We're bidding on the city's school meals contract: 600 gas-fired stir-fry machines a year for canteens where one cook feeds a few hundred children. It's the kind with a turning drum that does the stirring, then tips the dish out. Each batch is 3 kg of food. The dish has to land in a half-size gastronorm pan (325 x 265, 100 deep) standing on the machine. Drum speed must be adjustable up to 50 rpm, and we need at least 11 kW of flame. The kitchens have LPG at 28 mbar on a G1/2 connection, and a normal 220 V single-phase socket with 150 W set aside for us.

It stands in a line of 800 mm high counters, in a slot 700 wide and 1,100 deep with the doors shut. Nothing may rise above 1,600 at any moment, because of the extractor hood. Keep it under 80 kg so that four people can carry it in. If the cook has to move anything by hand, 100 N is the limit. The flame must go out by itself when the machine is pouring, when it tips over and when the burner blows out, and the gas side has to pass EN 203-1. The kitchens are hot and greasy and everything gets wiped down with degreaser daily. The drum must come out for washing without tools.

The tender caps the price at €2,500, so we have to build it for about €1,300. It also asks that one technician can change the drive or the electronics on site with hand tools. How you get there is up to you.

**Design reasoning**

## What 3 kg in a turning drum asks for

The worst turning load is all the food held at the drum's wall, level with its axis: 3 kg × 9.81 × 0.16 m = 4.7 N m. At 50 rpm the wall pulls 0.16 × 5.24² = 4.4 m/s², less than half of gravity, so the food still falls and mixes.

The drum is 320 mm inside and about 270 deep. By estimate it holds 2.9 litres with its mouth 23° up and 7.5 litres at 41°. Loose vegetables need the steeper angle for a full batch, and at 23° they would spill beside a lit burner. So the machine cooks at 41° only.

The rest follows from pouring. The mouth must swing below level, over a pan, past a burner that is still hot.

## Who tips, what carries the drum, where the fire sits

| Question | Chosen | Alternative, and why it loses |
|---|---|---|
| Tipping | Hand lever with six notches | A motor: 18 N m through the 72° from cooking to pouring in 2 s is 11.3 W, or about 28 W through a worm at 40%. Drum drive, ignition and board can draw 128 W of the 150 W, which leaves only 22 W, and a second drive costs money |
| Drum support | Overhung on a rear shaft | Rollers under the mouth would sit in flame and grease. The bearings don't need their help (below) |
| Burner | Fixed on the deck | A burner in the head adds over 3 kg to lift and needs a gas hose that flexes through 90°. Fixed, only five wires cross the pivot |

The head tilts on two trunnions 1,084 mm above the floor, from mouth 59° up to 31° down. At the end of the pour the drum's lip stands 55 mm above the deck and 21 mm ahead of the rear edge of a sunk tray, 400 × 335 × 100, which holds the pan.

## Drum and drive

A 24 V, 90 W motor gives 0.29 N m at 3,000 rpm. Through a 60:1 worm at 55% that is 9 N m at 50 rpm. The board holds the motor to 4 A of its rated 4.7, which leaves 7.7 N m, against the 4.7 needed. The worm also stops the drum, so there is no brake.

Take drum, shaft and food as 10 kg at mid-depth. The moment at the front bearing is 98 N × 197 mm = 19 N m. The two 6204 bearings are 24 mm apart, so the front one carries about 0.9 kN, far below its static rating of over 6 kN. The shaft is weakest at the cross hole for its drive pin: 98 N × 170 mm / 385 mm³ = 43 MPa. This reverses at every turn; even trebled for the hole's notch it is 129 MPa, against a fatigue limit of about 250 MPa for tempered 420.

The drum sits on a 1 in 3.5 cone, which centres it and lets go by itself. A hand nut inside the drum draws it tight, a cross pin drives it, and two guide rods lead it back on. Drum, hub, base, rim and rake pins are all 430 steel, so their welds aren't strained by unequal growth. The 420 shaft grows with the hub.

A bulkhead with 25 mm of ceramic blanket separates fire from drive. It closes to 3 mm round the hub.

## Tilting and locking

The notches are 18° apart. The black grip pulls a pawl 7 mm out of them; ramps lead it into the next notch if the cook lets go.

If someone pulls 100 N on the ball, 400 mm out, the rod is weakest at its guide pin hole: 32.4 N m / 139 mm³ = 233 MPa. That rules out soft 304 bar, which yields at about 210 MPa; tempered 420 yields at 600 MPa.

A rigid strip under the drum's mouth would end the pour 819 mm above the floor, over the burner, whose plate lies at 845. So that strip is a hinged flap, and the head's underside is open 276 mm wide round the 252 mm burner.

## Fire, and what puts it out

Twelve 0.55 mm jets burn 1.05 kg of LPG an hour; at 12.8 kWh/kg that is 13.4 kW. Each feeds its own cast head. The electrodes light the first head and the flame rod watches the last, so the flame must run from one end of the row to the other before the valve stays open.

A tilt switch stands upright at the 41° notch and opens at 10° of lean, so it closes only with the mouth 31° to 51° up. One that kept the flame at 23° as well would let a full drum spill oil beside a lit burner. The switch lies in series with a 110 °C cut-out and the coil of the gas relay, so either one shuts the gas whatever the controller does. The main switch cuts motor and gas together.

## Making 600 a year

At this volume and price, press tools don't pay. Most of the machine is laser-cut, folded sheet, with bend radii equal to thickness and flanges that double as weld laps.

| Pieces | Material | Process |
|---|---|---|
| Cabinet, worktop, tray, fascia, burner box, uprights, cradle, head panels, flap, covers, brackets | 304, 0.8 to 8 mm | Laser, fold, weld |
| Door | 430, 0.8 mm, for its magnet | Laser, fold |
| Legs, manifold, release tube, flap and guide rods | 304 tube and bar | Sawn; drilled or milled where needed |
| Trunnions, pivot bosses, riser, spring cup | 304 | Turned |
| Pawl; lock spring | 304 | Milled; coiled |
| Index housing | 303, for its milling | Turned, milled |
| Drum shaft, lever rod | 420, tempered | Turned, milled |
| Cable cap | 304 | Turned, milled |
| Bearing housing | 6061-T6 | Turned, milled |
| Drum | 430, 1.5 mm, coated | Spun |
| Hub, nut; base; rim; rake pins | 430 | Turned; laser; rolled; cold headed |
| Burner heads, 7,200 a year | 304 | Investment cast, drilled |
| Gas pipes | Copper 10 × 1 | Bent |
| Dials, timer panel, window; film | Acrylic; PET | Laser |
| Grip | NBR, for frying oil | Moulded |
| Control board | FR4 | Etched, populated |

Bought, among others: gear motor, bearings, seal, bronze bushes, gas valve, tap, jets, electrodes, ignition unit, power supply, switches, knobs and adjustable feet.

## Wires and pipes

Motor, interlock and earth wires climb the left upright, turn in a cap and enter the head through a 15 mm bore in the trunnion. They only twist by 90°, so no slip ring is needed. At the beam under the deck four of them unplug, and the earth wire comes off its stud. Gas runs in two copper pipes below the tray. Valve and mains cord enter through a fixed rail, so the back panel comes off alone.

## Assembly and service

1. Weld the cabinet; fit manifold and burner.
2. Weld the head round the cradle. Build shaft, bearings and gear motor on their plate, and fit them from behind.
3. Add drum, uprights, lever and harness on the bench, then bolt the head down from below.
4. Fit electrics, fascia, pipes, door and back.

To change the drive: take out the drum by hand, remove six cover screws, unplug the motor and undo four nuts. The control board is held by four thumb screws.

## Check against the brief

- **3 kg batch:** not shown. At 41° the brimful 7.5 litres take 3 kg only of food above 0.4 kg/l, and turning needs room besides. The loosest dish is to be tested, and the drum made deeper if it spills. At 23° loose food of that weight would spill. The flame therefore burns at 41° only, and small batches cook there too.
- **Pan:** it fits, pushed to the rear. The lip is only 21 mm past the tray's edge, and the pan's own rim takes part of that, so whether the whole dish lands in it is to be tested.
- **50 rpm, adjustable:** met by rating, 3,000 / 60 = 50. Speed is open loop and will sag a little under load.
- **11 kW:** to be tested; 13.4 kW by calculation.
- **28 mbar, G1/2:** the valve's inlet thread is G1/2. How much of the 28 mbar is lost in valve, tap and pipes must be worked out, as it weakens the flame.
- **220 V, 150 W:** to be tested. With the motor at the board's limit of 4 A, motor, ignition and board take 96 + 14 + 3 = 113 W, or 128 W from the socket if the supply is 88% efficient. That holds in a jam too, where a limit of 5.7 A would let 175 W through for up to a second. The price is less torque to free a stuck drum: 9 × 4 / 4.7 = 7.7 N m.
- **Counter height:** met, 800 mm; the feet screw out 25 mm.
- **Slot:** met, 600 wide; 929 deep over knobs and upstand, about 965 with the cord's bend.
- **1,600 mm:** met, 1,445 at the highest point of the swing.
- **80 kg:** estimates run from 60 to 67 kg; to be weighed.
- **100 N:** estimated 18 N m / 0.245 m = 74 N across the grip, with the lock spring's pull besides; to be tested. Nothing balances the head. The drum weighs about 6 kg, so lifting it out takes 60 N.
- **Flame off when pouring, tipped or blown out:** missed while a full drum swings down from 41° to 31°, where the gas is still on (below). Otherwise provided for; to be tested at every notch, and with a full drum on that swing.
- **EN 203-1:** to be tested.
- **Grease and degreaser:** mostly stainless outside and a film over the keys; to be tested. Strong alkali would attack bare aluminium, so the cable cap is turned from 304, which is about 0.5 kg heavier and slower to cut.
- **Hot kitchen:** open; temperatures at power supply, board, shaft seal and gear motor must be measured with the burner lit.
- **Drum out without tools:** provided for; whether the nut still turns by hand after a hot shift is to be tested.
- **Drive and electronics on site:** provided for; to be tested, since the control board's screws are reached through a 47 mm gap ahead of the tray.
- **€1,300:** not costed. Hand tilting, folded sheet without press tools and a stock gear motor serve it.

## A full drum can spill with its flame alight

On the swing down from 41° the gas stays on until the mouth is at 31°. There the drum holds only about 4.6 litres by estimate, so a full one has spilled nearly 3. Oil that spills there, beside a lit burner, can catch fire and burn the cook. A switch that shuts the gas as soon as the pawl leaves its notch must be added; it isn't in the model yet. That switch, and the test of that swing with a full drum, therefore hold up release.

design.py (build123d, millimetres) builds the pieces and their assembly, and ends with product, the parts list, where each made piece names the folder of its shop programs. Its other words: bodies: what moves as one, the first standing still; joins: how the copies of a body hold; joints: a tree, each at 0 in the pose drawn; after: joints that move first; holds_by: the pair that keeps a setting, or hand, or load; stops: copies that meet at the end of a range; springs: their two ends; cables: drawn only; order: each copy with the way it comes from, and how far; show: about six seconds of the product at work; gas: the working gas of a hot-air engine; yearly: how many are made in a year; spec: the ratings, loads, sizes and flows of such a product; drives: what moves each axis; tools: tool points with their payload. Part 1 of 4:

FILE: design.py
"""Gas-fired stir-fry machine: a driven drum in a head that tilts by hand, on a stainless cabinet."""
import math
from build123d import *


# Sheet and plate
THIN, SHEET, THICK, HEAVY = 0.8, 1, 1.5, 2
M4_CLEAR, M6_CLEAR, M8_CLEAR = 4.5, 6.6, 9
CLINCH_HOLE, RIVET_NUT_HOLE, STANDOFF_HOLE = 5.4, 6, 4.2
GROMMET_HOLE, SMALL_GROMMET_HOLE, SPARK_GROMMET_HOLE, DECK_GROMMET_HOLE = 16, 12, 8, 20
LEAD_IN = 0.5

# Worktop
TOP_X, TOP_Y, TOP_Z = 300, 460, 800  # half width, half depth, height
SKIRT_Z, DECK_Z = 761, 782
RIM_SIDE, RIM_FRONT, RIM_SLOPE = 30, 40, 22
UPSTAND_LOW, UPSTAND_HIGH, UPSTAND_FOOT = 834, 858, 780
TRAY_X, TRAY_FRONT, TRAY_REAR = 200, -380, -45
TRAY_Z = DECK_Z - 100
WASTE_AT, WASTE_D = (110, -110), 42  # welded in, flush with the tray's floor
WASTE_NECK_L, WASTE_TAIL_D, WASTE_L, HOSE_BORE, HOSE_D, HOSE_END_Z = 25, 39, 55, 38, 44, 120  # 38 mm drain hose

# Cabinet
BODY_X = TOP_X - SHEET
BODY_FRONT, BODY_REAR, BODY_Z, SIDE_TOP = -400, 416, 127, 795
WALL_X = BODY_X - THIN
RETURN = 25  # width of the side panels' flanges
RETURN_X = 286  # screw line on those flanges
FLOOR_Z = 150
RAIL_X, RAIL_W, RAIL_LIP = 296.5, 110, 20
LEG_X, LEG_YS, LEG_D, LEG_Z = 228, (-315, 290), 73, 62
FOOT_AF, FOOT_H = 46, 50
BEAM_FRONT, BEAM_REAR, BEAM_LIP = 15, 225, 35
BEAM_UNDER = DECK_Z - SHEET - THICK
BACK_Y = BODY_REAR + 1  # the back lies on the heads of its rivet nuts
BACK_X, BACK_LOW, BACK_HIGH, BACK_SCREW_ZS, BACK_LIP = 297, 153, 618, (190, 385, 580), 15
SERVICE_Y, SERVICE_LOW, SERVICE_HIGH = BODY_REAR + THICK, 620, 769  # gas and cord enter through a fixed rail above the back
VENT_W, VENT_L, VENT_PITCH = 6, 60, 16

# Door
DOOR_X, DOOR_FRONT, DOOR_REAR, DOOR_LOW, DOOR_HIGH = 287, -448, -407, 128, 580
DOOR_PIVOT = (-270, -428)
DOOR_SWING = 194  # until the door lies against the cabinet's corner
HINGE_PLATE_T, HINGE_PLATE_W, HINGE_PLATE_REAR, HINGE_HOLE = 5, 28, -342, 6.2
DOUBLER_T, HINGE_DOUBLER_W, INLET_DOUBLER_W = 3, 46, 80
MAGNET_X, MAGNET_Z, MAGNET_D = 281, 355, 10
PULL_X, PULL_Z, PULL_W, PULL_H = 211, 351, 70, 130
POCKET_W, POCKET_H, POCKET_DEEP, POCKET_WALL = 32, 95, 20, 1.2
POCKET_LIP = 10  # the fingers hook behind it

# Fascia and controls
FASCIA_Y, FASCIA_TOP, FASCIA_KNEE, FASCIA_LOW = -440, 759.5, 623, 590
NOSE_Y, NOSE_TOP = -455, 615
FASCIA_SCREW_ZS = (615, 735)
CONTROL_Z, SPEED_X, GAS_X, BUTTON_X = 691, -196, -85, 14
DIAL_D, DIAL_T, TICK_R, TICK_L, TICK_W, TICK_DEEP = 74, 2, 30, 7, 1.2, 0.3
KNOB_D, KNOB_SKIRT, KNOB_H, KNOB_BAR, KNOB_GAP = 44, 11, 25, 12, 4
SPEED_TURN, SPEED_SET, GAS_TURN = 300, 40, 90
TIMER_X, TIMER_W, TIMER_H = 119.5, 119, 114
WINDOW_W, WINDOW_H, WINDOW_UP = 90, 30, 18
DISPLAY_W, DISPLAY_H = 72, 26
KEY_D, LAMP_D = 11, 4
KEY_HOLE, FILM_T = 14, 0.25  # the keys are pressed through a sealed film
KEYS = [(-19, -9), (19, -9), (-36, -36), (-12, -36), (12, -36), (36, -36)]  # from the middle of the timer
LAMPS = [(x, y + 12) for x, y in KEYS[2:]]  # one over each key of the lower row
LABEL_W, LABEL_H = 93, 112
BOARD_W, BOARD_H, BOARD_T, BOARD_CORNER, STANDOFF_L = 120, 104, 1.6, 3, 10
BOARD_HOLES = [(x, y) for x in (-51, 51) for y in (-46, 46)]
VH, XH, PH = 3.96, 2.5, 2  # pitches of the power and the signal sockets, JST VH, XH and PH
SOCKET_X, SOCKET_H = 51, 14  # the column of sockets
SOCKET_Y = {"motor": 34, "interlock": 23.5, "heat": 14, "button": 0, "speed": -16.5, "supply": -30}

# Electric box, in its own frame: x to the rear, y up, z out of the left wall
BOX_Y, BOX_Z, BOX_L, BOX_W, BOX_H, BOX_LIP = 20, 520, 300, 140, 50, 22
SUPPLY_X, SUPPLY_L, SUPPLY_W, SUPPLY_H, SUPPLY_STEP, SUPPLY_EAR = -60, 159, 97, 30, 17, 56
TERMINAL_PITCH, TERMINAL_FIRST, TERMINAL_Z = 9.5, -41, 15
FUSE_BLOCK_X, FUSE_BLOCK_L = 70, 24
CORD_D, CORD_Y, CORD_Z = 7.2, -30, 24
BOX_EARTHS = [(62, 12), (108, 30)]  # for the power supply and for the cord
OUTLET_X = 44

# Gas train
GAS_PIPE_D, GAS_PIPE_WALL, GAS_PIPE_BEND, GAS_PIPE_Z = 10, 1, 20, 615  # copper tube 10 x 1
UNION_D, UNION_PITCH, UNION_L, UNION_SOCKET = 16, 1.5, 11, 7  # compression ends 10L to ISO 8434-1, M16 x 1.5
UNION_BORE, UNION_MOUTH, UNION_CONE = 10.2, 12.3, 24
TAP_PORT_X, TAP_PORT_BACK, TAP_PORT_DROP, TAP_SCREW_X = 25, 18, 26, 17.5
TAP_HOLES = (4, 2.1, 1.3)  # full flame, two thirds and one third, each at a tick of the dial
INLET_D, INLET_PITCH, INLET_AF, INLET_Z, VALVE_BACK = 20.955, 1.814, 27, 680, 65  # G1/2
RISER_HOLE, RISER_SPIGOT, RISER_LOW = 12, 11.9, 752
MANIFOLD_X, MANIFOLD_W, MANIFOLD_WALL, MANIFOLD_Z = 118, 30, 4, 801
FOOT_SCREW_X = 107
IGNITER_X, IGNITER_L, IGNITER_W, IGNITER_H, IGNITER_EAR = 30, 70, 60, 32, 38

# Burner
BURNER_X, BURNER_FRONT, BURNER_REAR, BURNER_Z, BURNER_CORNER = 126, 20, 205, 844, 10
BURNER_SCREW_X, BURNER_SCREW_YS = 115, (120, 180)
JETS, JET_PITCH, JET_Y = 12, 20, 74
JET_THREAD, JET_LEAD, JET_BORE = 6, 0.75, 0.55  # M6 x 0.75; together they burn 1.05 kg of LPG an hour
HEAD_W, HEAD_L, HEAD_H = 11, 76, 44.5
NOZZLES, NOZZLE_PITCH, NOZZLE_D, NOZZLE_BORE, NOZZLE_H = 4, 18, 9, 6, 6
MIXER_D, GALLERY_D, GALLERY_Z = 7.5, 6.8, 38.5  # the jet draws 55 to 70 % of its air up the mixing tube
HEAD_SPIGOT_D, HEAD_SCREW_Y, HEAD_TAPPED, GALLERY_TAPPED = 10.5, 18, 10, 8
ELECTRODES, ELECTRODE_AIM = [(-42, 138), (-42, 174)], 227  # both spark to the first head; the way their wires point
FLAME_ROD, FLAME_ROD_AIM = (92, 134), -60  # over the last head, so that it proves the whole row alight

# Uprights, in their own frame: the middle of the outer face's foot
PIVOT_Y, PIVOT_Z = 120, 1084
UPRIGHT_X, UPRIGHT_T, UPRIGHT_H, UPRIGHT_BASE, UPRIGHT_TOP = 237, 22, 344, 178, 100
TOE_L, TOE_H, HEEL_H = 94, 17, 33
SOLE_T, SOLE_BOLTS = 8, [(x, y) for x in (-20, -75) for y in (-65, 65)]
BOSS_D, BOSS_L, PILOT_D, PILOT_L, PILOT_PLAY = 42, 23, 50, 2, 0.05
BUSH_BORE, BUSH_D, BUSH_L, BUSH_FLANGE, BUSH_T = 25, 32, 20, 39, 3.5
INDEX_SCREW_R, INDEX_SCREW_ANGLES, INDEX_TAPPED = 33, (-95, -165, -235), 12
LOOM_X, LOOM_R, LOOM_W, LOOM_H = 222, 31, 18, 8  # the wires' way up the left upright
CAP_L, CAP_FLOOR, LOOM_POCKET, LOOM_REACH, LOOM_CORNER = 30, 3, 22, 37, 5.5
COUPLER_AT, COUPLER_W, COUPLER_H, COUPLER_L, COUPLER_PITCH = (-255, BEAM_FRONT, 762), 10.6, 12.8, 34, 4.2  # the head's wires unplug at the beam
RING_D, RING_WIRE, RING_Y, RING_Z = 22, 5, 172, 1028

# Tilt lock and lever; lengths along the lever count from the tilt axis
COOK_ANGLE, LEVER_ANGLE = 23, 20  # the mouth's rise as drawn; the flame burns one notch above it
TILT_BACK, TILT_POUR, NOTCH_STEP = -36, 54, 18
INDEX_D, INDEX_L, INDEX_WALL, INDEX_EYE, WINDOW_GAP, WINDOW_FLOOR = 80, 38, 6, 9, 16, 10
NOTCH_W, NOTCH_R = 6, 35
RAMP_L, RAMP_DEEP = 4.5, 2  # leads the pawl into the next notch when the lever is let go
LEVER_X = UPRIGHT_X + INDEX_L / 2
ROD_D, ROD_END, BALL_THREAD, BALL_THREAD_L = 14, 374, 10, 19
TIP_HOLE, TIP_D, TIP_FLAT, TIP_FLAT_L = 13, 12.94, 5, 7  # the rod's tip goes through the right trunnion
TUBE_D, TUBE_WALL, TUBE_END = 18, 1.8, 340
PAWL_W, PAWL_T, PAWL_FOOT, PAWL_H, PAWL_CORNER, BLADE_T, BLADE_TIP = 36, 22, 42, 19, 3, 5.7, 34.5
RELEASE, GUIDE_PIN_AT, GUIDE_PIN_D, GUIDE_SLOT_W = 7, 76, 4, 4.2
GRIP_D, GRIP_FROM, GRIP_L, GRIP_FLUTES = 34, 170, 150, 10
GRIP_BORE = 17  # stretched over the tube
CUP_D, CUP_BORE, CUP_EYE, CUP_FROM, CUP_FLOOR = 26, 20.5, 10.2, 328, 5
SPRING_D, SPRING_WIRE, SPRING_COILS, SPRING_FREE = 19, 1.6, 7, 48
BALL_D, BALL_H = 50, 46

# Shroud, in the head's frame: x along the tilt axis, y up, z toward the drum's mouth
CHEEK_X, LINER_X = 198, 174
FACE, TAIL = 229, -100
LEDGE_Z, SILL_Z = 1158, 954  # both lie level in the pose as drawn
BROW, CHIN, THROAT = (-160, FACE), (-189, 200), 101  # the nose's three corners
MOUTH_R, FLAP_TOP, FLAP_GAP, FLAP_RETURN = 168, -147, 2, 12
PUNCH_ROOM = 15  # the cheek's rear flange stops short of the sharp corner
FLAME_X = 138  # the underside is open between here, so that it clears the burner
FLAP_PIVOT, FLAP_ROD_D, FLAP_SWING = (-152, 220), 4, 70
FLAP_POUR = 61  # it hangs plumb, and leans on the burner box in the last two degrees of tilt
FLAP_ROD_L, FLAP_STOP_R, FLAP_STOP_D, FLAP_EAR = 2 * LINER_X + 8, 10, 3, 15
FLAP_SPACER_T, FLAP_STOP_REACH = 0.8, 4.5  # the flap has end play to grow in the heat
HOOD_X, HOOD_EAVE, HOOD_TOP_X, HOOD_TOP = 186, 174, 114, 234
SHIELD_R, SHIELD_ARC, FLUE_Z = 170, 230, 120  # the flue draws the flame forward along the drum's wall
SHIELD_SLOTS, SHIELD_SLOT_W = [SHIELD_ARC / 2 + 10 * k for k in range(-2, 3)], 18
BULKHEAD_Z, BULKHEAD_KNEE, BULKHEAD_EYE = -4, -62, 42
MAT_T, MAT_INSET, MAT_EYE = 25, 3, 46  # insulation behind the bulkhead and its apron
PAD_T, PAD_LAP, PAD_RECESS_W, PAD_FLOOR, PAD_PLAY = 20, 12, 30, 9, 0.3  # insulation between each liner and its cheek
GUIDE_D, GUIDE_ANGLE, GUIDE_GAP = 6, 50, 3  # two rods lead the drum to its shaft, and stand clear once it is seated
WEB_Z, WEB_LOW, WEB_HIGH, WEB_SIDE, WEB_LIP, WEB_LIP_X, LUG_Z = -36, -40, 105, 70, 30, 150, 35
WEB_EYE, WEB_GROMMET_X, HEAD_EARTH_AT, CUT_OUT_AT = 78, -181, (-120, 72), (-110, -20)
BRACKET_AT, BRACKET_W, BRACKET_FOOT, BRACKET_L, BRACKET_STUD = (-148, 30), 24, 18, 48, 14  # carries the tilt switch
FIRE_ANGLE = COOK_ANGLE + NOTCH_STEP  # the tilt switch stands upright at this notch, and is closed at no other
TILT_SWITCH_W, TILT_SWITCH_L, TILT_SWITCH_PEG, CUT_OUT_H = 12, 33, 24, 20
COLLAR_D, COLLAR_L, SPIGOT_L, JOURNAL_D, TRUNNION_BORE = 40, 12.2, 5, 24.8, 15  # the journals' play takes up the uprights' misalignment
LEFT_JOURNAL_END, RIGHT_JOURNAL_END = UPRIGHT_X - 1 - CHEEK_X, UPRIGHT_X + INDEX_L - INDEX_WALL - 1 - CHEEK_X  # from the cheek
POD_X, POD_LOW, POD_HIGH, POD_Z = 158, -25, 105, -170  # the motor cover
COVER_SCREWS = [(s * x, y) for s in (-1, 1) for x, y in ((186, -70), (186, 95), (80, HOOD_TOP - 11))]

# Drum and its drive, along the drum's axis
DRUM_Y, DRUM_R, DRUM_CORNER, DRUM_FLOOR = 54, 160, 30, 6
RIM_Z, RIM_WIRE = 278, 12
PINS, PIN_FIRST, PIN_PITCH, PIN_D, PIN_L, PIN_TIP = 6, 55, 30, 6, 55, 2
PIN_COLLAR_D, PIN_COLLAR_T, PIN_HOLE = 11, 1.5, 6.1
BASE_D, BASE_T, WELD_GAP = 200, 3, 0.2  # a plate under the floor carries the overhung drum
DRUM_HUB_D, DRUM_HUB_Z, DRUM_FLANGE_D, DRUM_FLANGE_T, DRUM_PILOT_D, HUB_MOUTH = 36, -31, 70, 4, 30, 21
CONE_ZS, CONE_TAPER = (-22, 2.5), 3.5  # 1 in 3.5 centres the drum, and lets it go by itself
DOG_D, DOG_L, DOG_Z, DOG_SLOT_W, DOG_SLOT_DEEP, DOG_FLARE = 6, 32, -27, 6.2, 7.5, 2.5  # a cross pin drives the hub by its slot
NUT_THREAD, NUT_D, NUT_H, NUT_BAR, NUT_SKIRT, NUT_TAPPED, NUT_RELIEF = 10, 44, 24, 16, 4, 19, (34, 0.5)  # turned by hand through the mouth
SHAFT_D, SHOULDER_D, TAIL_D, SHAFT_NOSE, SHAFT_TAIL, SLIP = 20, 26, 14, 21, -150, 0.03
BEARING_D, BEARING_W, BEARING_RACE, BEARING_ZS = 47, 14, 28.6, (-61, -85)  # 6204
BEARING_SEAT, BEARING_JOURNAL = BEARING_D + 0.01, SHAFT_D + 0.01  # H7 and k5
JOURNAL_ZS = (BEARING_ZS[1] - 1, WEB_Z + 2)
PLATE_X, PLATE_LOW, PLATE_HIGH, PLATE_T = 90, -34, 98, 3  # the whole drive comes off to the rear on this plate
PLATE_STUDS = [(x, y) for x in (-75, 75) for y in (-24, 84)]
HOUSING_D, HOUSING_FRONT, HOUSING_REAR, NOSE_D, SEAL_D, SEAL_W = 82, WEB_Z - PLATE_T, -94, 50, 35, 7
HOUSING_THROAT, SEAL_DEEP, SPIGOT_DEEP = 31, 7.5, 3
CIRCLIP_D, CIRCLIP_T, CIRCLIP_SLOT, END_PLAY = 49.5, 1.75, 1.85, 0.1  # DIN 472
GEAR_PCD, GEAR_SPIGOT, GEAR_SPIGOT_L, GEAR_W, WORM_OFFSET, GEAR_TAPPED = 65, 55, 2.5, 56, 30, 9  # size 30 worm gearbox
MOTOR_D, MOTOR_END, MOTOR_PLUG_X, MOTOR_PLUG_H = 63, -150, -130, 18
GEAR_KEY, GEAR_KEY_Z = (5, 25, 3, 2.3), HOUSING_REAR - GEAR_W / 2  # DIN 6885: width, length, depth in the shaft and in the hub

UP, DOWN, FRONT, REAR, LEFT, RIGHT = (0, 0, 1), (0, 0, -1), (0, -1, 0), (0, 1, 0), (-1, 0, 0), (1, 0, 0)
SIDES = (-1, 1)
LOW = (Align.CENTER, Align.CENTER, Align.MIN)
CUT = Mode.SUBTRACT


def sin(degrees):
    return math.sin(math.radians(degrees))


def cos(degrees):
    return math.cos(math.radians(degrees))


def tan(degrees):
    return math.tan(math.radians(degrees))


def cone_d(z):
    """Diameter of the drum's seat at this place along its axis."""
    return SHAFT_D - SLIP - (z - CONE_ZS[0]) / CONE_TAPER


def at(point, way=UP, x=None):
    """A place whose z axis points along way."""
    return Location(Plane(origin=point, z_dir=way, x_dir=x or (REAR if way[0] else RIGHT)))


def level(height, z):
    """The head's y at which a level line of the pose as drawn crosses its z."""
    return (height - PIVOT_Z - z * sin(COOK_ANGLE)) / cos(COOK_ANGLE)


# Frames of the main groups
HEAD = Pos(0, PIVOT_Y, PIVOT_Z) * Rot(90 - COOK_ANGLE, 0, 0)
DRUM = HEAD * Pos(0, DRUM_Y, 0)
LEVER = Pos(LEVER_X, PIVOT_Y, PIVOT_Z) * Rot(90 - LEVER_ANGLE, 0, 0)
LEVER_WAY = (0, -cos(LEVER_ANGLE), sin(LEVER_ANGLE))
UPRIGHTS = [at((s * UPRIGHT_X, PIVOT_Y, DECK_Z), UP, (s, 0, 0)) for s in SIDES]
PIVOT_FACE = at((0, 0, PIVOT_Z - DECK_Z), RIGHT, FRONT)
BOX = at((-WALL_X, BOX_Y, BOX_Z), RIGHT)
TIMER = at((TIMER_X, FASCIA_Y, CONTROL_Z), FRONT)
SPEED, GAS, BUTTON = (at((x, FASCIA_Y, CONTROL_Z), FRONT) for x in (SPEED_X, GAS_X, BUTTON_X))
BOARD = at((TIMER_X, FASCIA_Y + STANDOFF_L, CONTROL_Z), REAR, LEFT)  # its parts face the rear
BEHIND = Pos(0, 0, -SHEET)

# Places that several pieces share
JET_XS = [(k - (JETS - 1) / 2) * JET_PITCH for k in range(JETS)]
FEED_X, RISER_X = GAS_X - TAP_PORT_X, GAS_X + TAP_PORT_X
TAP_PORT_Y = FASCIA_Y + SHEET + TAP_PORT_BACK
UPRIGHT_BOLTS = [(s * (UPRIGHT_X + x), PIVOT_Y + y) for s in SIDES for x, y in SOLE_BOLTS]
BURNER_SCREWS = [(s * BURNER_SCREW_X, y) for s in SIDES for y in BURNER_SCREW_YS]
FOOT_SCREWS = [(s * FOOT_SCREW_X, JET_Y) for s in SIDES]
LOOM_AT, RISER_AT = (-LOOM_X, PIVOT_Y), (RISER_X, JET_Y)
WIRED = [*ELECTRODES, FLAME_ROD]
DECK_GROMMETS = [(DECK_GROMMET_HOLE, [LOOM_AT, RISER_AT]), (SPARK_GROMMET_HOLE, WIRED)]
UNION_CONE_L = (UNION_MOUTH - UNION_BORE) / 2 / tan(UNION_CONE / 2)
IGNITER_Y = sum(y for x, y in ELECTRODES) / 2
BEAM_EARTH, SPARK_EARTH = (-160, PIVOT_Y), (145, IGNITER_Y - 10)  # for the head and for the ignition unit
BEAM_STUDS = [(IGNITER_X, IGNITER_Y - IGNITER_EAR), (IGNITER_X, IGNITER_Y + IGNITER_EAR), BEAM_EARTH, SPARK_EARTH]
FUSE_BLOCK_Y = TERMINAL_FIRST + TERMINAL_PITCH / 2
BOX_STUDS = [(SUPPLY_X, -SUPPLY_EAR), (SUPPLY_X, SUPPLY_EAR), (FUSE_BLOCK_X, FUSE_BLOCK_Y - 18), (FUSE_BLOCK_X, FUSE_BLOCK_Y + 18), *BOX_EARTHS]
LID_SCREWS = [(s * (BOX_L + BOX_LIP) / 2, y) for s in SIDES for y in (-45, 45)]
BOX_GROMMETS = [at((BOX_L / 2, CORD_Y, CORD_Z), RIGHT), at((OUTLET_X, BOX_W / 2, CORD_Z), REAR)]
GLAND_AT = (-235, SERVICE_Y, INLET_Z)
INLET_AT = (FEED_X, BODY_REAR, INLET_Z)
BACK_SCREWS = [(s * RETURN_X, z) for s in SIDES for z in BACK_SCREW_ZS]
FASCIA_SCREWS = [(s * RETURN_X, z) for s in SIDES for z in FASCIA_SCREW_ZS]
INDEX_SCREWS = [Pos(INDEX_SCREW_R * cos(a), INDEX_SCREW_R * sin(a)) for a in INDEX_SCREW_ANGLES]
NOTCH_ANGLES = [tilt - LEVER_ANGLE for tilt in range(TILT_BACK, TILT_POUR + 1, NOTCH_STEP)]
GEAR_SCREWS = [Pos(GEAR_PCD / 2 * cos(a), GEAR_PCD / 2 * sin(a)) for a in range(45, 360, 90)]
FLAP_STOP = (FLAP_PIVOT[0], FLAP_PIVOT[1] - FLAP_STOP_R)
GUIDE_R, GUIDE_L = DRUM_R + THICK + GUIDE_GAP + GUIDE_D / 2, FACE - SHEET - BULKHEAD_Z
BRACKET_SLOPE = Pos(*BRACKET_AT, WEB_Z - THICK) * Rot(180 + FIRE_ANGLE, 0, 0)  # y runs down the bracket's arm, and z out of it
SWITCH_SEAT = BRACKET_SLOPE * Pos(0, BRACKET_STUD)
RAKES = [at((0, s * (DRUM_R - 0.08), PIN_FIRST + k * PIN_PITCH), (0, -s, 0)) for s in SIDES for k in range(PINS)]  # plug welded, and ground flush
APRON_END = (level(SILL_Z, TAIL + 2), TAIL + 2)
CHEEK_OUTLINE = [(level(LEDGE_Z, FACE), FACE), BROW, CHIN, (level(SILL_Z, THROAT), THROAT), (level(SILL_Z, TAIL), TAIL), (level(LEDGE_Z, TAIL), TAIL)]


# Modelling aids

def disc(d, low, high, mode=Mode.ADD):
    with Locations((0, 0, low)):
        Cylinder(d / 2, high - low, align=LOW, mode=mode)


def block(length, width, low, high, mode=Mode.ADD):
    with Locations((0, 0, low)):
        Box(length, width, high - low, align=LOW, mode=mode)


def hexagon(across_flats, low, high, mode=Mode.ADD):
    with BuildSketch(Plane.XY.offset(low), mode=Mode.PRIVATE) as sketch:
        RegularPolygon(across_flats / 2, 6, major_radius=False)
    extrude(sketch.sketch, amount=high - low, mode=mode)


def pierce(d, *places):
    """Round holes through the sheet at each place."""
    with Locations(*places):
        Hole(d / 2, 3)


def olive_seat():
    """The cone and socket of a compression end whose mouth lies at z = 0 and looks up."""
    disc(UNION_BORE, -UNION_SOCKET, 0, CUT)
    with Locations((0, 0, -UNION_CONE_L)):
        Cone(UNION_BORE / 2, UNION_MOUTH / 2, UNION_CONE_L, align=LOW, mode=CUT)


def rims(piece, *circles):
    """The round edges of a turned piece, each given by diameter and height."""
    return [edge for edge in piece.edges().filter_by(GeomType.CIRCLE)
            if any(abs(2 * edge.radius - d) < 0.001 and (edge.arc_center - Vector(0, 0, z)).length < 0.001 for d, z in circles)]


def flange(start, end, way):
    return [start, end, Vector(end) + Vector(way), Vector(start) + Vector(way)]


def channel(half_length, *section):
    """The faces of a section in y and z that runs along x; its show side lies to the left."""
    return [[(-half_length, *a), (half_length, *a), (half_length, *b), (-half_length, *b)] for a, b in zip(section, section[1:])]


def pan(corners, way):
    """A face with a wall on every side."""
    return [corners] + [flange(a, b, way) for a, b in zip(corners, corners[1:] + corners[:1])]


def folded(t, *flats):
    """Sheet of thickness t behind its show faces, bent at an inside radius of t.

    The first face runs anticlockwise as seen from outside, and each further one is bent from an earlier one
    along its first side. Other sides that meet stay open as weld seams; a bend that ends in the blank has a relief.
    """
    flats = [[Vector(point) for point in flat] for flat in flats]
    whole = [Face(Wire.make_polygon(flat)) for flat in flats]
    faces, normals, folds = list(whole), [whole[0].normal_at()], []

    def trim(k, start, end, inward, depth):
        faces[k] = faces[k].cut(Face(Wire.make_polygon([start, end, end + inward * depth, start + inward * depth]))).face()

    def into(k, start, end):
        way = (end - start).cross(whole[k].normal_at()).normalized()
        return way if whole[k].is_inside((start + end) / 2 + way * 0.1) else -way

    for child, (start, end, *_) in enumerate(flats[1:], 1):
        parent = next(k for k in range(child) if whole[k].is_inside(start) and whole[k].is_inside(end))
        along, back, ahead = (end - start).normalized(), into(parent, start, end), into(child, start, end)
        angle = math.atan2(-ahead.dot(normals[parent]), -ahead.dot(back))
        normals.append(normals[parent] * math.cos(angle) - back * math.sin(angle))
        setback = (2 * t if angle > 0 else t) * math.tan(abs(angle) / 2)
        for k, inward in ((parent, back), (child, ahead)):
            ends = ((start, -along), (end, along))
            goes_on = [whole[k].is_inside(point + outward * 4 * t + inward * 0.01) for point, outward in ends]
            trim(k, *[point + outward * (0 if on else 4 * t) for (point, outward), on in zip(ends, goes_on)], inward, setback)
            for (point, outward), on in zip(ends, goes_on):
                if on:
                    trim(k, point, point + outward * max(t, 1), inward, setback + t / 2)
        folds.append((parent, child, start, end, back * setback, ahead * setback, angle))

    bent = [{parent, child} for parent, child, *_ in folds]
    for k, flat in enumerate(flats):
        for start, end in zip(flat, flat[1:] + flat[:1]):
            middle, run = (start + end) / 2, (end - start).normalized() * 2 * t
            for other in range(len(flats)):
                if other != k and {k, other} not in bent and whole[other].is_inside(middle):
                    outside_corner = (whole[other].center() - middle).dot(normals[k]) < -0.01
                    gap = t * math.tan(math.radians(normals[k].get_angle(normals[other])) / 2) if outside_corner else 0
                    trim(k, start - run, end + run, into(k, start, end), gap + 0.05)

    solids = [Solid.extrude(face, normal * -t) for face, normal in zip(faces, normals)]
    for parent, child, start, end, back, ahead, angle in folds:
        along, low, high = (end - start).normalized(), 0, (end - start).length
        for k, offset in ((parent, back), (child, ahead)):
            line = [Vector(v) - start - offset for v in faces[k].vertices()]
            reach = [point.dot(along) for point in line if point.cross(along).length < 0.001]
            low, high = max(low, min(reach)), min(high, max(reach))
        root = start + back + along * low
        edge = Face(Wire.make_polygon(flange(root, root + along * (high - low), normals[parent] * -t)))
        centre = root + normals[parent] * (-2 * t if angle > 0 else t)
        solids.append(Solid.revolve(edge, abs(math.degrees(angle)), Axis(centre, normals[parent].cross(normals[child]))))
    return solids[0].fuse(*solids[1:], tol=0.0001).clean()


# Cabinet

def make_worktop():
    rim_x, rim_y = TOP_X - RIM_SIDE, RIM_FRONT - TOP_Y
    deck_x, deck_y = rim_x - RIM_SLOPE, rim_y + RIM_SLOPE
    flats = [[(-deck_x, deck_y, DECK_Z), (deck_x, deck_y, DECK_Z), (deck_x, BODY_REAR, DECK_Z), (-deck_x, BODY_REAR, DECK_Z)],
             [(-deck_x, deck_y, DECK_Z), (deck_x, deck_y, DECK_Z), (rim_x, rim_y, TOP_Z), (-rim_x, rim_y, TOP_Z)],
             [(-rim_x, rim_y, TOP_Z), (rim_x, rim_y, TOP_Z), (TOP_X, -TOP_Y, TOP_Z), (-TOP_X, -TOP_Y, TOP_Z)],
             flange((-TOP_X, -TOP_Y, TOP_Z), (TOP_X, -TOP_Y, TOP_Z), (0, 0, SKIRT_Z - TOP_Z))]
    skirt = [(-TOP_Y, TOP_Z), (BODY_REAR, TOP_Z), (BODY_REAR + SHEET, TOP_Z), (BODY_REAR + SHEET, UPSTAND_LOW),
             (TOP_Y, UPSTAND_HIGH), (TOP_Y, SKIRT_Z), (-TOP_Y, SKIRT_Z)]  # its tail closes the upstand
    for s in SIDES:
        flats += [[(s * deck_x, deck_y, DECK_Z), (s * deck_x, BODY_REAR, DECK_Z), (s * rim_x, BODY_REAR, TOP_Z), (s * rim_x, rim_y, TOP_Z)],
                  [(s * rim_x, rim_y, TOP_Z), (s * rim_x, BODY_REAR, TOP_Z), (s * TOP_X, BODY_REAR, TOP_Z), (s * TOP_X, -TOP_Y, TOP_Z)],
                  [(s * TOP_X, y, z) for y, z in skirt]]
    with BuildPart() as top:
        add(folded(SHEET, *flats))
        with BuildSketch(Plane.XY.offset(DECK_Z)):
            with Locations((0, (TRAY_FRONT + TRAY_REAR) / 2)):
                RectangleRounded(2 * (TRAY_X + SHEET), TRAY_REAR - TRAY_FRONT + 2 * SHEET, SHEET)
            for d, places in ((M8_CLEAR, UPRIGHT_BOLTS), (M4_CLEAR, BURNER_SCREWS + FOOT_SCREWS), *DECK_GROMMETS):
                with Locations(*places):
                    Circle(d / 2)
        extrude(amount=-SHEET, mode=CUT)
    return top.part


def make_upstand():
    with BuildPart() as upstand:
        add(folded(SHEET, *channel(BODY_X, (BODY_REAR, UPSTAND_FOOT), (BODY_REAR, UPSTAND_LOW), (TOP_Y, UPSTAND_HIGH), (TOP_Y, SKIRT_Z))))
    return upstand.part


def make_tray():
    bottom = [(-TRAY_X, TRAY_FRONT, TRAY_Z), (TRAY_X, TRAY_FRONT, TRAY_Z), (TRAY_X, TRAY_REAR, TRAY_Z), (-TRAY_X, TRAY_REAR, TRAY_Z)]
    with BuildPart() as tray:
        add(folded(SHEET, *pan(bottom, (0, 0, DECK_Z - TRAY_Z))))
        pierce(WASTE_D + WELD_GAP, (*WASTE_AT, TRAY_Z))
    return tray.part


def side_panel(s):
    x, inward = s * BODY_X, (-s * RETURN, 0, 0)
    corners = [(x, BODY_FRONT, BODY_Z), (x, BODY_REAR, BODY_Z), (x, BODY_REAR, SIDE_TOP), (x, BODY_FRONT, SIDE_TOP)]
    with BuildPart() as panel:
        add(folded(THIN, corners[::s], flange(corners[0], corners[3], inward), flange(corners[1], corners[2], inward)))
        pierce(M4_CLEAR, *[at((s * RETURN_X, BODY_FRONT, z), FRONT) for z in FASCIA_SCREW_ZS])
        pierce(RIVET_NUT_HOLE, *[at((s * RETURN_X, BODY_REAR, z), REAR) for z in BACK_SCREW_ZS])
        if s > 0:
            pierce(M4_CLEAR, at((MAGNET_X, BODY_FRONT, MAGNET_Z), FRONT))
    return panel.part


def make_left_side():
    return side_panel(-1)


def make_right_side():
    return side_panel(1)


def make_floor():
    front, rear = BODY_FRONT + THIN, BODY_REAR - THIN
    with BuildPart() as floor:
        add(folded(THIN, *pan([(-WALL_X, front, FLOOR_Z), (WALL_X, front, FLOOR_Z), (WALL_X, rear, FLOOR_Z), (-WALL_X, rear, FLOOR_Z)], (0, 0, BODY_Z - FLOOR_Z))))
        pierce(HOSE_D + 2, (*WASTE_AT, FLOOR_Z))
    return floor.part


def make_leg_rail():
    y, z = RAIL_W / 2, FLOOR_Z - THIN - THICK - BODY_Z
    with BuildPart() as rail:
        add(folded(THICK, *channel(RAIL_X, (y + RAIL_LIP, z), (y, z), (y, 0), (-y, 0), (-y, z), (-y - RAIL_LIP, z))))
        pierce(8, (-LEG_X, 0), (LEG_X, 0))  # vents for the legs
    return rail.part


def make_leg():
    with BuildPart() as leg:
        with BuildSketch():
            Circle(LEG_D / 2)
            Circle(LEG_D / 2 - THICK, mode=CUT)
        extrude(amount=BODY_Z - LEG_Z)
    return leg.part


def make_head_beam():
    z = DECK_Z - SHEET
    with BuildPart() as beam:
        add(folded(THICK, *pan([(-WALL_X, BEAM_FRONT, z), (WALL_X, BEAM_FRONT, z), (WALL_X, BEAM_REAR, z), (-WALL_X, BEAM_REAR, z)], (0, 0, -BEAM_LIP))))
        for d, places in ((M8_CLEAR, UPRIGHT_BOLTS), (M4_CLEAR, BURNER_SCREWS + FOOT_SCREWS), (4, BEAM_STUDS),
                          *[(hole + 6, places) for hole, places in DECK_GROMMETS]):
            pierce(d, *[(x, y, z) for x, y in places])
        with Locations(at(COUPLER_AT, FRONT)):
            block(COUPLER_W + 0.2, COUPLER_H + 0.2, -THICK, 0, CUT)
    return beam.part


def rear_wall(t, y, low, high, vents_z):
    """A wall across the back, with a lip at top and bottom; vents low and high let leaked gas and warm air out."""
    lip_x = BODY_X - RETURN - 4
    face = [(BACK_X, y, low), (-BACK_X, y, low), (-BACK_X, y, high), (BACK_X, y, high)]
    add(folded(t, face, *[flange((-lip_x, y, z), (lip_x, y, z), (0, -BACK_LIP, 0)) for z in (low, high)]))
    with BuildSketch(Plane.XZ.offset(-y), mode=Mode.PRIVATE) as vents:
        with Locations((110, vents_z)):
            with GridLocations(VENT_PITCH, 0, 12, 1):
                SlotOverall(VENT_L, VENT_W, rotation=90)
    extrude(vents.sketch, amount=t, mode=CUT)


def make_back_panel():
    with BuildPart() as back:
        rear_wall(THIN, BACK_Y + THIN, BACK_LOW, BACK_HIGH, BACK_LOW + 70)
        pierce(M4_CLEAR, *[at((x, BACK_Y + THIN, z), REAR) for x, z in BACK_SCREWS])
    return back.part


def make_service_rail():
    """Holds the gas valve and the cord, so that the back comes off without them."""
    with BuildPart() as rail:
        rear_wall(THICK, SERVICE_Y, SERVICE_LOW, SERVICE_HIGH, SERVICE_HIGH - 70)
        pierce(16.2, at(GLAND_AT, REAR))
        pierce(21.5, at(INLET_AT, REAR))
    return rail.part


def make_door():
    deep = (0, DOOR_REAR - DOOR_FRONT, 0)
    face = [(-DOOR_X, DOOR_FRONT, DOOR_LOW), (DOOR_X, DOOR_FRONT, DOOR_LOW), (DOOR_X, DOOR_FRONT, DOOR_HIGH), (-DOOR_X, DOOR_FRONT, DOOR_HIGH)]
    strike = flange((DOOR_X, DOOR_REAR, DOOR_LOW), (DOOR_X, DOOR_REAR, DOOR_HIGH), (-15, 0, 0))  # the magnet holds this lip
    with BuildPart() as door:
        add(folded(THIN, *pan(face, deep), strike))
        pierce(10, (*DOOR_PIVOT, DOOR_LOW), (*DOOR_PIVOT, DOOR_HIGH))
        with Locations(at((PULL_X, DOOR_FRONT, PULL_Z), FRONT)):
            block(POCKET_W + 2 * (POCKET_LIP + POCKET_WALL) + 0.2, POCKET_H + 2 * POCKET_WALL + 0.2, -THIN, 0, CUT)
    return door.part


def make_hinge_plate():
    reach = HINGE_PLATE_REAR - DOOR_PIVOT[1]
    with BuildPart() as plate:
        with BuildSketch():
            Circle(HINGE_PLATE_W / 2)
            Rectangle(HINGE_PLATE_W, reach, align=(Align.CENTER, Align.MIN))
            Circle(HINGE_HOLE / 2, mode=CUT)
        extrude(amount=-HINGE_PLATE_T)
    return plate.part


def make_hinge_doubler():
    """Stiffens the fascia's underside round the door's upper pivot."""
    with BuildPart() as plate:
        with BuildSketch():
            RectangleRounded(HINGE_DOUBLER_W, HINGE_DOUBLER_W, 3)
            Circle(M6_CLEAR / 2, mode=CUT)
        extrude(amount=DOUBLER_T)
    return plate.part


def make_inlet_doubler():
    """Holds the gas inlet's hexagon against the fitter's spanner."""
    with BuildPart() as plate:
        with BuildSketch():
            RectangleRounded(INLET_DOUBLER_W, INLET_DOUBLER_W, 3)
            RegularPolygon(INLET_AF / 2 + 0.2, 6, major_radius=False, mode=CUT)
        extrude(amount=-DOUBLER_T)
    return plate.part


FASCIA_SECTION = [(BODY_FRONT - SHEET, FASCIA_LOW), (NOSE_Y, FASCIA_LOW), (NOSE_Y, NOSE_TOP), (FASCIA_Y, FASCIA_KNEE), (FASCIA_Y, FASCIA_TOP)]


def make_fascia():
    with BuildPart() as fascia:
        add(folded(SHEET, *channel(BODY_X, *FASCIA_SECTION, (2 - TOP_Y, FASCIA_TOP))))
        pierce(7.3, SPEED)
        pierce(3, SPEED * Pos(7.8, 0))  # the potentiometer's tab
        pierce(12, GAS)
        pierce(M4_CLEAR, *[GAS * Pos(s * TAP_SCREW_X, 0) for s in SIDES])
        pierce(22.2, BUTTON)
        pierce(KEY_D + 1, *[TIMER * Pos(key) for key in KEYS])
        pierce(LAMP_D + 1, *[TIMER * Pos(lamp) for lamp in LAMPS])
        pierce(STANDOFF_HOLE, *[TIMER * Pos(hole) for hole in BOARD_HOLES])
        pierce(HINGE_HOLE, (*DOOR_PIVOT, FASCIA_LOW))
        with Locations(TIMER * Pos(0, WINDOW_UP)):
            block(DISPLAY_W + 2, DISPLAY_H - 2, -SHEET, 0, CUT)
    return fascia.part


def fascia_end(s):
    x = s * TOP_X
    outline = [(x, y, z) for y, z in [(BODY_FRONT, FASCIA_LOW), *FASCIA_SECTION[1:], (BODY_FRONT, FASCIA_TOP)]]
    with BuildPart() as end:
        add(folded(SHEET, outline[::-s], flange(outline[0], outline[-1], (-s * RETURN, 0, 0))))
        pierce(CLINCH_HOLE, *[at((s * RETURN_X, BODY_FRONT, z), FRONT) for z in FASCIA_SCREW_ZS])
    return end.part


def make_left_fascia_end():
    return fascia_end(-1)


def make_right_fascia_end():
    return fascia_end(1)


SPEED_TICKS = [90 + SPEED_TURN * (k / 10 - 0.5) for k in range(11)]
GAS_TICKS = [90 + GAS_TURN * k / 3 for k in range(4)]


def dial(ticks, opening):
    with BuildPart() as plate:
        with BuildSketch():
            Circle(DIAL_D / 2)
            add(opening, mode=CUT)
        extrude(amount=DIAL_T)
        with Locations(*[Rot(0, 0, angle) * Pos(TICK_R, 0) for angle in ticks]):
            block(TICK_L, TICK_W, DIAL_T - TICK_DEEP, DIAL_T, CUT)
    return plate.part


def make_speed_dial():
    return dial(SPEED_TICKS, Circle(10))


def make_gas_dial():
    return dial(GAS_TICKS, SlotCenterToCenter(2 * TAP_SCREW_X, 8.6))


def make_timer_panel():
    with BuildPart() as panel:
        with BuildSketch():
            RectangleRounded(TIMER_W, TIMER_H, 1)
            with Locations((0, WINDOW_UP)):
                Rectangle(WINDOW_W, WINDOW_H, mode=CUT)
            with Locations(*KEYS):
                Circle(KEY_HOLE / 2, mode=CUT)
            with Locations(*LAMPS):
                Circle(LAMP_D / 2 + 0.4, mode=CUT)
        extrude(amount=DIAL_T)
    return panel.part


def make_timer_film():
    """Seals keys, lamps and window against water and oil."""
    with BuildPart() as film:
        with BuildSketch():
            RectangleRounded(TIMER_W, TIMER_H, 1)
        extrude(amount=FILM_T)
    return film.part


def make_display_window():
    with BuildPart() as window:
        with BuildSketch():
            RectangleRounded(WINDOW_W - 0.2, WINDOW_H - 0.2, 0.5)
        extrude(amount=DIAL_T)
    return window.part


def make_control_board():
    with BuildPart() as board:
        with BuildSketch():
            RectangleRounded(BOARD_W, BOARD_H, BOARD_CORNER)
            with Locations(*BOARD_HOLES):
                Circle(1.6, mode=CUT)
            for name, poles in (("supply", 2), ("motor", 2), ("button", 4)):  # the power sockets' pins
                with Locations((SOCKET_X, SOCKET_Y[name])), GridLocations(0, VH, 1, poles):
                    Circle(0.85, mode=CUT)
            with Locations(*KEYS), GridLocations(0, 9, 1, 2):  # the keys' pegs
                Circle(1, mode=CUT)
        extrude(amount=BOARD_T)
    return board.part


def make_electric_box():
    x, y = BOX_L / 2, BOX_W / 2
    lips = [flange((s * x, 2 - y, BOX_H - SHEET), (s * x, y - 2, BOX_H - SHEET), (s * BOX_LIP, 0, 0)) for s in SIDES]
    with BuildPart() as box:
        add(folded(SHEET, [(-x, y, 0), (x, y, 0), (x, -y, 0), (-x, -y, 0)],
                   *[flange((s * x, -y, 0), (s * x, y, 0), (0, 0, BOX_H - SHEET)) for s in SIDES],
                   *[flange((-x, s * y, 0), (x, s * y, 0), (0, 0, BOX_H)) for s in SIDES], *lips))
        pierce(4, *BOX_STUDS)
        pierce(CLINCH_HOLE, *[(u, v, BOX_H) for u, v in LID_SCREWS])
        pierce(SMALL_GROMMET_HOLE, *BOX_GROMMETS)
    return box.part


def make_box_lid():
    with BuildPart() as lid:
        with BuildSketch():
            RectangleRounded(BOX_L + 2 * BOX_LIP, BOX_W, 3)
            with Locations(*LID_SCREWS):
                Circle(M4_CLEAR / 2, mode=CUT)
            with Locations((SUPPLY_X - SUPPLY_STEP, 0)):
                with GridLocations(VENT_PITCH, 0, 8, 1):
                    SlotOverall(SUPPLY_W, 3, rotation=90, mode=CUT)
        extrude(amount=THIN)
    return lid.part


# Burner and gas train

def make_manifold():
    with BuildPart() as manifold:
        with BuildSketch(Plane.YZ):
            RectangleRounded(MANIFOLD_W, MANIFOLD_W, MANIFOLD_WALL + 1)
            RectangleRounded(MANIFOLD_W - 2 * MANIFOLD_WALL, MANIFOLD_W - 2 * MANIFOLD_WALL, 1, mode=CUT)
        extrude(amount=MANIFOLD_X, both=True)
        with Locations(*[(x, 0) for x in JET_XS]):
            disc(JET_THREAD, 0, MANIFOLD_W / 2, CUT)
        with Locations((RISER_X, 0)):
            disc(RISER_HOLE, -MANIFOLD_W / 2, 0, CUT)
    return manifold.part


def make_manifold_foot():
    """Closes one end of the manifold, and stands on the deck."""
    x, y, high = MANIFOLD_X + HEAVY, MANIFOLD_W / 2 + 3, MANIFOLD_Z + MANIFOLD_W + 3 - DECK_Z
    with BuildPart() as foot:
        add(folded(HEAVY, flange((x, -y, 0), (x, y, 0), (0, 0, high)), flange((x, -y, 0), (x, y, 0), (-22, 0, 0))))
        pierce(CLINCH_HOLE, (FOOT_SCREW_X, 0))
    return foot.part


def make_riser():
    seat = MANIFOLD_Z - RISER_LOW
    with BuildPart() as riser:
        disc(UNION_D, 0, seat)  # M16 x 1.5 at its lower end
        disc(RISER_SPIGOT, seat, seat + MANIFOLD_WALL)
        disc(GAS_PIPE_D - 2 * GAS_PIPE_WALL, 0, seat + MANIFOLD_WALL, CUT)
        with Locations(at((0, 0, 0), DOWN)):
            olive_seat()
        chamfer(rims(riser, (UNION_D, 0)), 1)
        chamfer(rims(riser, (RISER_SPIGOT, seat + MANIFOLD_WALL)), LEAD_IN)
    return riser.part


TAP_PIPE_TOP = CONTROL_Z - TAP_PORT_DROP + UNION_SOCKET
FEED_PIPE = (BODY_REAR - VALVE_BACK - TAP_PORT_Y, INLET_Z - TAP_PORT_DROP + UNION_SOCKET - GAS_PIPE_Z)  # run, and rise at the far end
BURNER_PIPE = (JET_Y - TAP_PORT_Y, RISER_LOW + UNION_SOCKET - GAS_PIPE_Z)


def gas_pipe(run, rise):
    start = (0, 0, TAP_PIPE_TOP - GAS_PIPE_Z)
    with BuildPart() as pipe:
        with BuildLine():
            FilletPolyline(start, (0, 0, 0), (0, run, 0), (0, run, rise), radius=GAS_PIPE_BEND)
        with BuildSketch(Plane(origin=start)):
            Circle(GAS_PIPE_D / 2)
            Circle(GAS_PIPE_D / 2 - GAS_PIPE_WALL, mode=CUT)
        sweep()
    return pipe.part


def make_feed_pipe():
    return gas_pipe(*FEED_PIPE)


def make_burner_pipe():
    return gas_pipe(*BURNER_PIPE)


BURNER_PLAN = [(-BURNER_X, BURNER_REAR), (-BURNER_X, BURNER_FRONT + BURNER_CORNER), (BURNER_CORNER - BURNER_X, BURNER_FRONT),
               (BURNER_X - BURNER_CORNER, BURNER_FRONT), (BURNER_X, BURNER_FRONT + BURNER_CORNER), (BURNER_X, BURNER_REAR)]


def make_burner_box():
    """Open at the rear, where the jets draw their air."""
    walls = [[(*a, BURNER_Z), (*a, DECK_Z), (*b, DECK_Z), (*b, BURNER_Z)] for a, b in zip(BURNER_PLAN, BURNER_PLAN[1:])]
    feet = [flange((s * BURNER_X, BURNER_SCREW_YS[0] - 12, DECK_Z), (s * BURNER_X, BURNER_REAR, DECK_Z), (-s * 20, 0, 0)) for s in SIDES]
    with BuildPart() as box:
        add(folded(SHEET, *walls, *feet))
        pierce(CLINCH_HOLE, *[(x, y, DECK_Z) for x, y in BURNER_SCREWS])
    return box.part


def make_burner_plate():
    with BuildPart() as plate:
        with BuildSketch() as plan:
            Polygon(*BURNER_PLAN, align=None)
            fillet(plan.vertices(), 2)
            with Locations(*[(x, JET_Y) for x in JET_XS]):
                Circle(HEAD_SPIGOT_D / 2 + 0.15, mode=CUT)
                with Locations((0, HEAD_SCREW_Y)):
                    Circle(M4_CLEAR / 2, mode=CUT)
            with Locations(*WIRED):
                Circle(10.3 / 2, mode=CUT)
        extrude(amount=THICK)
    return plate.part


GALLERY = at((0, HEAD_L / 2, GALLERY_Z), REAR, UP)  # its mouth in the head's rear end
GALLERY_L = (HEAD_L + (NOZZLES - 1) * NOZZLE_PITCH + GALLERY_D) / 2


def head_casting():
    with BuildPart(mode=Mode.PRIVATE) as casting:
        with BuildSketch() as plan:
            SlotOverall(HEAD_L, HEAD_W, rotation=90)
            Rectangle(HEAD_W, HEAD_L / 2, align=(Align.CENTER, Align.MIN))
            fillet(plan.vertices().group_by(Axis.Y)[-1], 1)
        extrude(amount=HEAD_H)
        with GridLocations(0, NOZZLE_PITCH, 1, NOZZLES):
            disc(NOZZLE_D, HEAD_H, HEAD_H + NOZZLE_H)
        fillet([edge for edge in casting.edges(Select.LAST) if abs(edge.center().Z - HEAD_H) < 0.001], 0.6)
        disc(HEAD_SPIGOT_D, -THICK, 0)  # centres the tube over its jet
        with GridLocations(0, NOZZLE_PITCH, 1, NOZZLES):
            disc(NOZZLE_BORE, GALLERY_Z, HEAD_H + NOZZLE_H, CUT)
    return casting.part


def make_burner_head():
    """Gas and air rise through the mixing tube, and a gallery shares them among the nozzles."""
    with BuildPart() as head:
        add(head_casting())
        disc(MIXER_D, -THICK, GALLERY_Z, CUT)
        chamfer(rims(head, (MIXER_D, -THICK)), LEAD_IN)
        with Locations(GALLERY):
            disc(GALLERY_D, -GALLERY_L, 0, CUT)
            disc(8, -GALLERY_TAPPED, 0, CUT)  # M8
        with Locations((0, HEAD_SCREW_Y)):
            disc(4, 0, HEAD_TAPPED, CUT)  # M4
    return head.part

# Uprights

def upright_half(z, inset=0):
    return (UPRIGHT_BASE + (UPRIGHT_TOP - UPRIGHT_BASE) * z / UPRIGHT_H) / 2 - inset


def make_upright_shell():
    face = [(0, -upright_half(0), 0), (0, upright_half(0), 0), (0, upright_half(UPRIGHT_H), UPRIGHT_H), (0, -upright_half(UPRIGHT_H), UPRIGHT_H)]
    edge = [(0, 0), (0, UPRIGHT_H), (-UPRIGHT_T, UPRIGHT_H), (-UPRIGHT_T, HEEL_H), (-TOE_L, TOE_H), (-TOE_L, 0)]
    foot = 0.2  # the square-cut edge of a leaning flange stays off the deck
    with BuildPart() as shell:
        add(folded(THICK, face, *[[(x, s * upright_half(max(z, foot)), max(z, foot)) for x, z in edge] for s in SIDES],
                   flange(face[2], face[3], (-UPRIGHT_T, 0, 0))))
        pierce(BOSS_D + 0.1, PIVOT_FACE)
        pierce(CLINCH_HOLE, *[PIVOT_FACE * place for place in INDEX_SCREWS])  # nuts on the left, clear of the M5 screws on the right
        with BuildSketch(Plane(PIVOT_FACE * Pos(0, LOOM_R))):
            SlotOverall(LOOM_W, LOOM_H)
        extrude(amount=-THICK, mode=CUT)
    return shell.part


def make_upright_skin():
    """Closes the shell's inner side, from the top down to the toe."""
    section = [(-UPRIGHT_T, UPRIGHT_H - THICK), (-UPRIGHT_T, HEEL_H), (-TOE_L, TOE_H), (-TOE_L, 0)]
    ends = [[(x, s * upright_half(z, THICK + 0.1), z) for s in SIDES] for x, z in section]
    inner = PIVOT_FACE * Pos(0, 0, -UPRIGHT_T)
    with BuildPart() as skin:
        add(folded(THICK, *[[*upper, *lower[::-1]] for upper, lower in zip(ends, ends[1:])]))
        pierce(BOSS_D + 0.1, inner)
        pierce(10, *[inner * place for place in INDEX_SCREWS])  # the key reaches the screws behind
    return skin.part


def make_upright_sole():
    half, toe = upright_half(SOLE_T, THICK + 0.1), THICK - TOE_L
    with BuildPart() as sole:
        with BuildSketch() as plan:
            Polygon((-THICK, -half), (-THICK, -45), (-60, -45), (-60, 45), (-THICK, 45), (-THICK, half), (toe, half), (toe, -half), align=None)
            fillet(plan.vertices(), 4)
        extrude(amount=SOLE_T)
        with Locations(*SOLE_BOLTS):
            Hole(8 / 2)  # M8
    return sole.part


def make_pivot_boss():
    with BuildPart() as boss:
        disc(BOSS_D, -BOSS_L, 0)
        disc(PILOT_D - PILOT_PLAY, 0, PILOT_L)  # centres the index housing or the cable cap
        Hole(BUSH_D / 2)
        chamfer(rims(boss, (BOSS_D, -BOSS_L), (BUSH_D, -BOSS_L), (PILOT_D - PILOT_PLAY, PILOT_L)), LEAD_IN)
    return boss.part


def make_index_housing():
    """The lever swings in its window, whose ends are the stops; the pawl drops into its notches."""
    with BuildPart() as housing:
        disc(INDEX_D, 0, INDEX_L)
        disc(PILOT_D, 0, INDEX_L - INDEX_WALL, CUT)
        Hole(INDEX_EYE / 2)
        chamfer(rims(housing, (INDEX_D, INDEX_L)), 1)
        chamfer(rims(housing, (PILOT_D, 0)), LEAD_IN)
        for angle, inward in ((NOTCH_ANGLES[0], 1), (NOTCH_ANGLES[-1], -1)):
            with BuildSketch(Plane(Rot(0, 0, angle) * at((WINDOW_FLOOR, 0, INDEX_L / 2), RIGHT))):
                with Locations((inward * (INDEX_D / 2 - ROD_D) / 2, 0)):
                    SlotOverall(INDEX_D / 2, WINDOW_GAP)
            extrude(amount=INDEX_D / 2, mode=CUT)
        with BuildSketch():
            with Locations(*[Rot(0, 0, angle) * Pos(NOTCH_R + NOTCH_W / 2, 0) for angle in NOTCH_ANGLES]):
                SlotCenterToCenter(NOTCH_W, NOTCH_W)
            with Locations(*[Rot(0, 0, angle) * Pos(INDEX_D / 2, -NOTCH_W / 2) for angle in NOTCH_ANGLES[1:]]):
                Polygon((0, 0), (-RAMP_DEEP, 0), (0, -RAMP_L), align=None)
        extrude(amount=INDEX_L, mode=CUT)
        with Locations(*INDEX_SCREWS):
            disc(5, 0, INDEX_TAPPED, CUT)  # M5
    return housing.part


def make_cable_cap():
    """Comes off from outside, so that the head's wires can be changed."""
    with BuildPart() as cap:
        disc(INDEX_D, 0, CAP_L)
        disc(PILOT_D, 0, CAP_L - CAP_FLOOR, CUT)
        chamfer(rims(cap, (INDEX_D, CAP_L)), 1)
        chamfer(rims(cap, (PILOT_D, 0)), LEAD_IN)
        with BuildSketch():  # the wires turn here from the upright into the trunnion
            RectangleRounded(LOOM_POCKET, LOOM_REACH, LOOM_CORNER, align=(Align.CENTER, Align.MIN))
        extrude(amount=CAP_L - 2 * CAP_FLOOR, mode=CUT)
        with Locations(*INDEX_SCREWS):
            disc(M4_CLEAR, 0, CAP_L, CUT)
    return cap.part


# Lever

def make_lever_rod():
    with BuildPart() as rod:
        disc(TIP_D, -JOURNAL_D / 2, JOURNAL_D / 2)
        disc(ROD_D, JOURNAL_D / 2, ROD_END)
        disc(BALL_THREAD, ROD_END, ROD_END + BALL_THREAD_L)
        chamfer(rims(rod, (TIP_D, -JOURNAL_D / 2), (BALL_THREAD, ROD_END + BALL_THREAD_L)), 1)
        with Locations(at((TIP_FLAT, 0, 0), RIGHT)):  # the set screw on this flat keeps the rod in, and the pawl square to its notches
            block(TIP_D, TIP_FLAT_L, 0, TIP_D, CUT)
        with Locations(at((0, 0, GUIDE_PIN_AT), REAR)):
            Hole(GUIDE_PIN_D / 2, ROD_D)
    return rod.part


def make_release_tube():
    with BuildPart() as tube:
        disc(TUBE_D, PAWL_FOOT, TUBE_END)
        Hole(TUBE_D / 2 - TUBE_WALL, TUBE_END)
        with BuildSketch(Plane(at((0, 0, GUIDE_PIN_AT - RELEASE / 2), REAR))):  # the guide pin limits the pull
            SlotOverall(RELEASE + GUIDE_PIN_D, GUIDE_SLOT_W, rotation=90)
        extrude(amount=TUBE_D, both=True, mode=CUT)
    return tube.part


def make_pawl():
    with BuildPart() as pawl:
        with BuildSketch(Plane.XY.offset(PAWL_FOOT)):
            RectangleRounded(PAWL_W, PAWL_T, PAWL_CORNER)
        extrude(amount=PAWL_H)
        block(PAWL_W, BLADE_T, BLADE_TIP, PAWL_FOOT)
        disc(TUBE_D, BLADE_TIP, PAWL_FOOT + PAWL_H, CUT)
    return pawl.part


def make_grip():
    with BuildPart() as grip:
        disc(GRIP_D, 0, GRIP_L)
        fillet(grip.edges().filter_by(GeomType.CIRCLE), 4)
        Hole(GRIP_BORE / 2)
        with PolarLocations(GRIP_D / 2 + 1.5, GRIP_FLUTES):
            disc(5, 0, GRIP_L, CUT)
    return grip.part


def make_spring_cup():
    with BuildPart() as cup:
        disc(CUP_D, CUP_FROM, ROD_END + CUP_FLOOR)
        disc(CUP_BORE, CUP_FROM, ROD_END, CUT)
        disc(CUP_EYE, ROD_END, ROD_END + CUP_FLOOR, CUT)
        chamfer(rims(cup, (CUP_D, CUP_FROM), (CUP_BORE, CUP_FROM)), LEAD_IN)
    return cup.part


def make_lock_spring():
    with BuildPart() as spring:
        disc(SPRING_D, 0, ROD_END - TUBE_END)
        Hole(SPRING_D / 2 - SPRING_WIRE)
    return spring.part


# Shroud

def toward(start, end, distance):
    return Vector(start) + (Vector(end) - Vector(start)).normalized() * distance


def hood_outline(inset):
    """The hood's section above the ledges, from right to left."""
    lean = math.atan2(HOOD_X - HOOD_TOP_X, HOOD_TOP - HOOD_EAVE)
    right = [(HOOD_X - inset, HOOD_EAVE - inset * math.tan(lean / 2)), (HOOD_TOP_X - inset * math.tan(math.pi / 4 - lean / 2), HOOD_TOP - inset)]
    return right + [(-x, y) for x, y in right[::-1]]
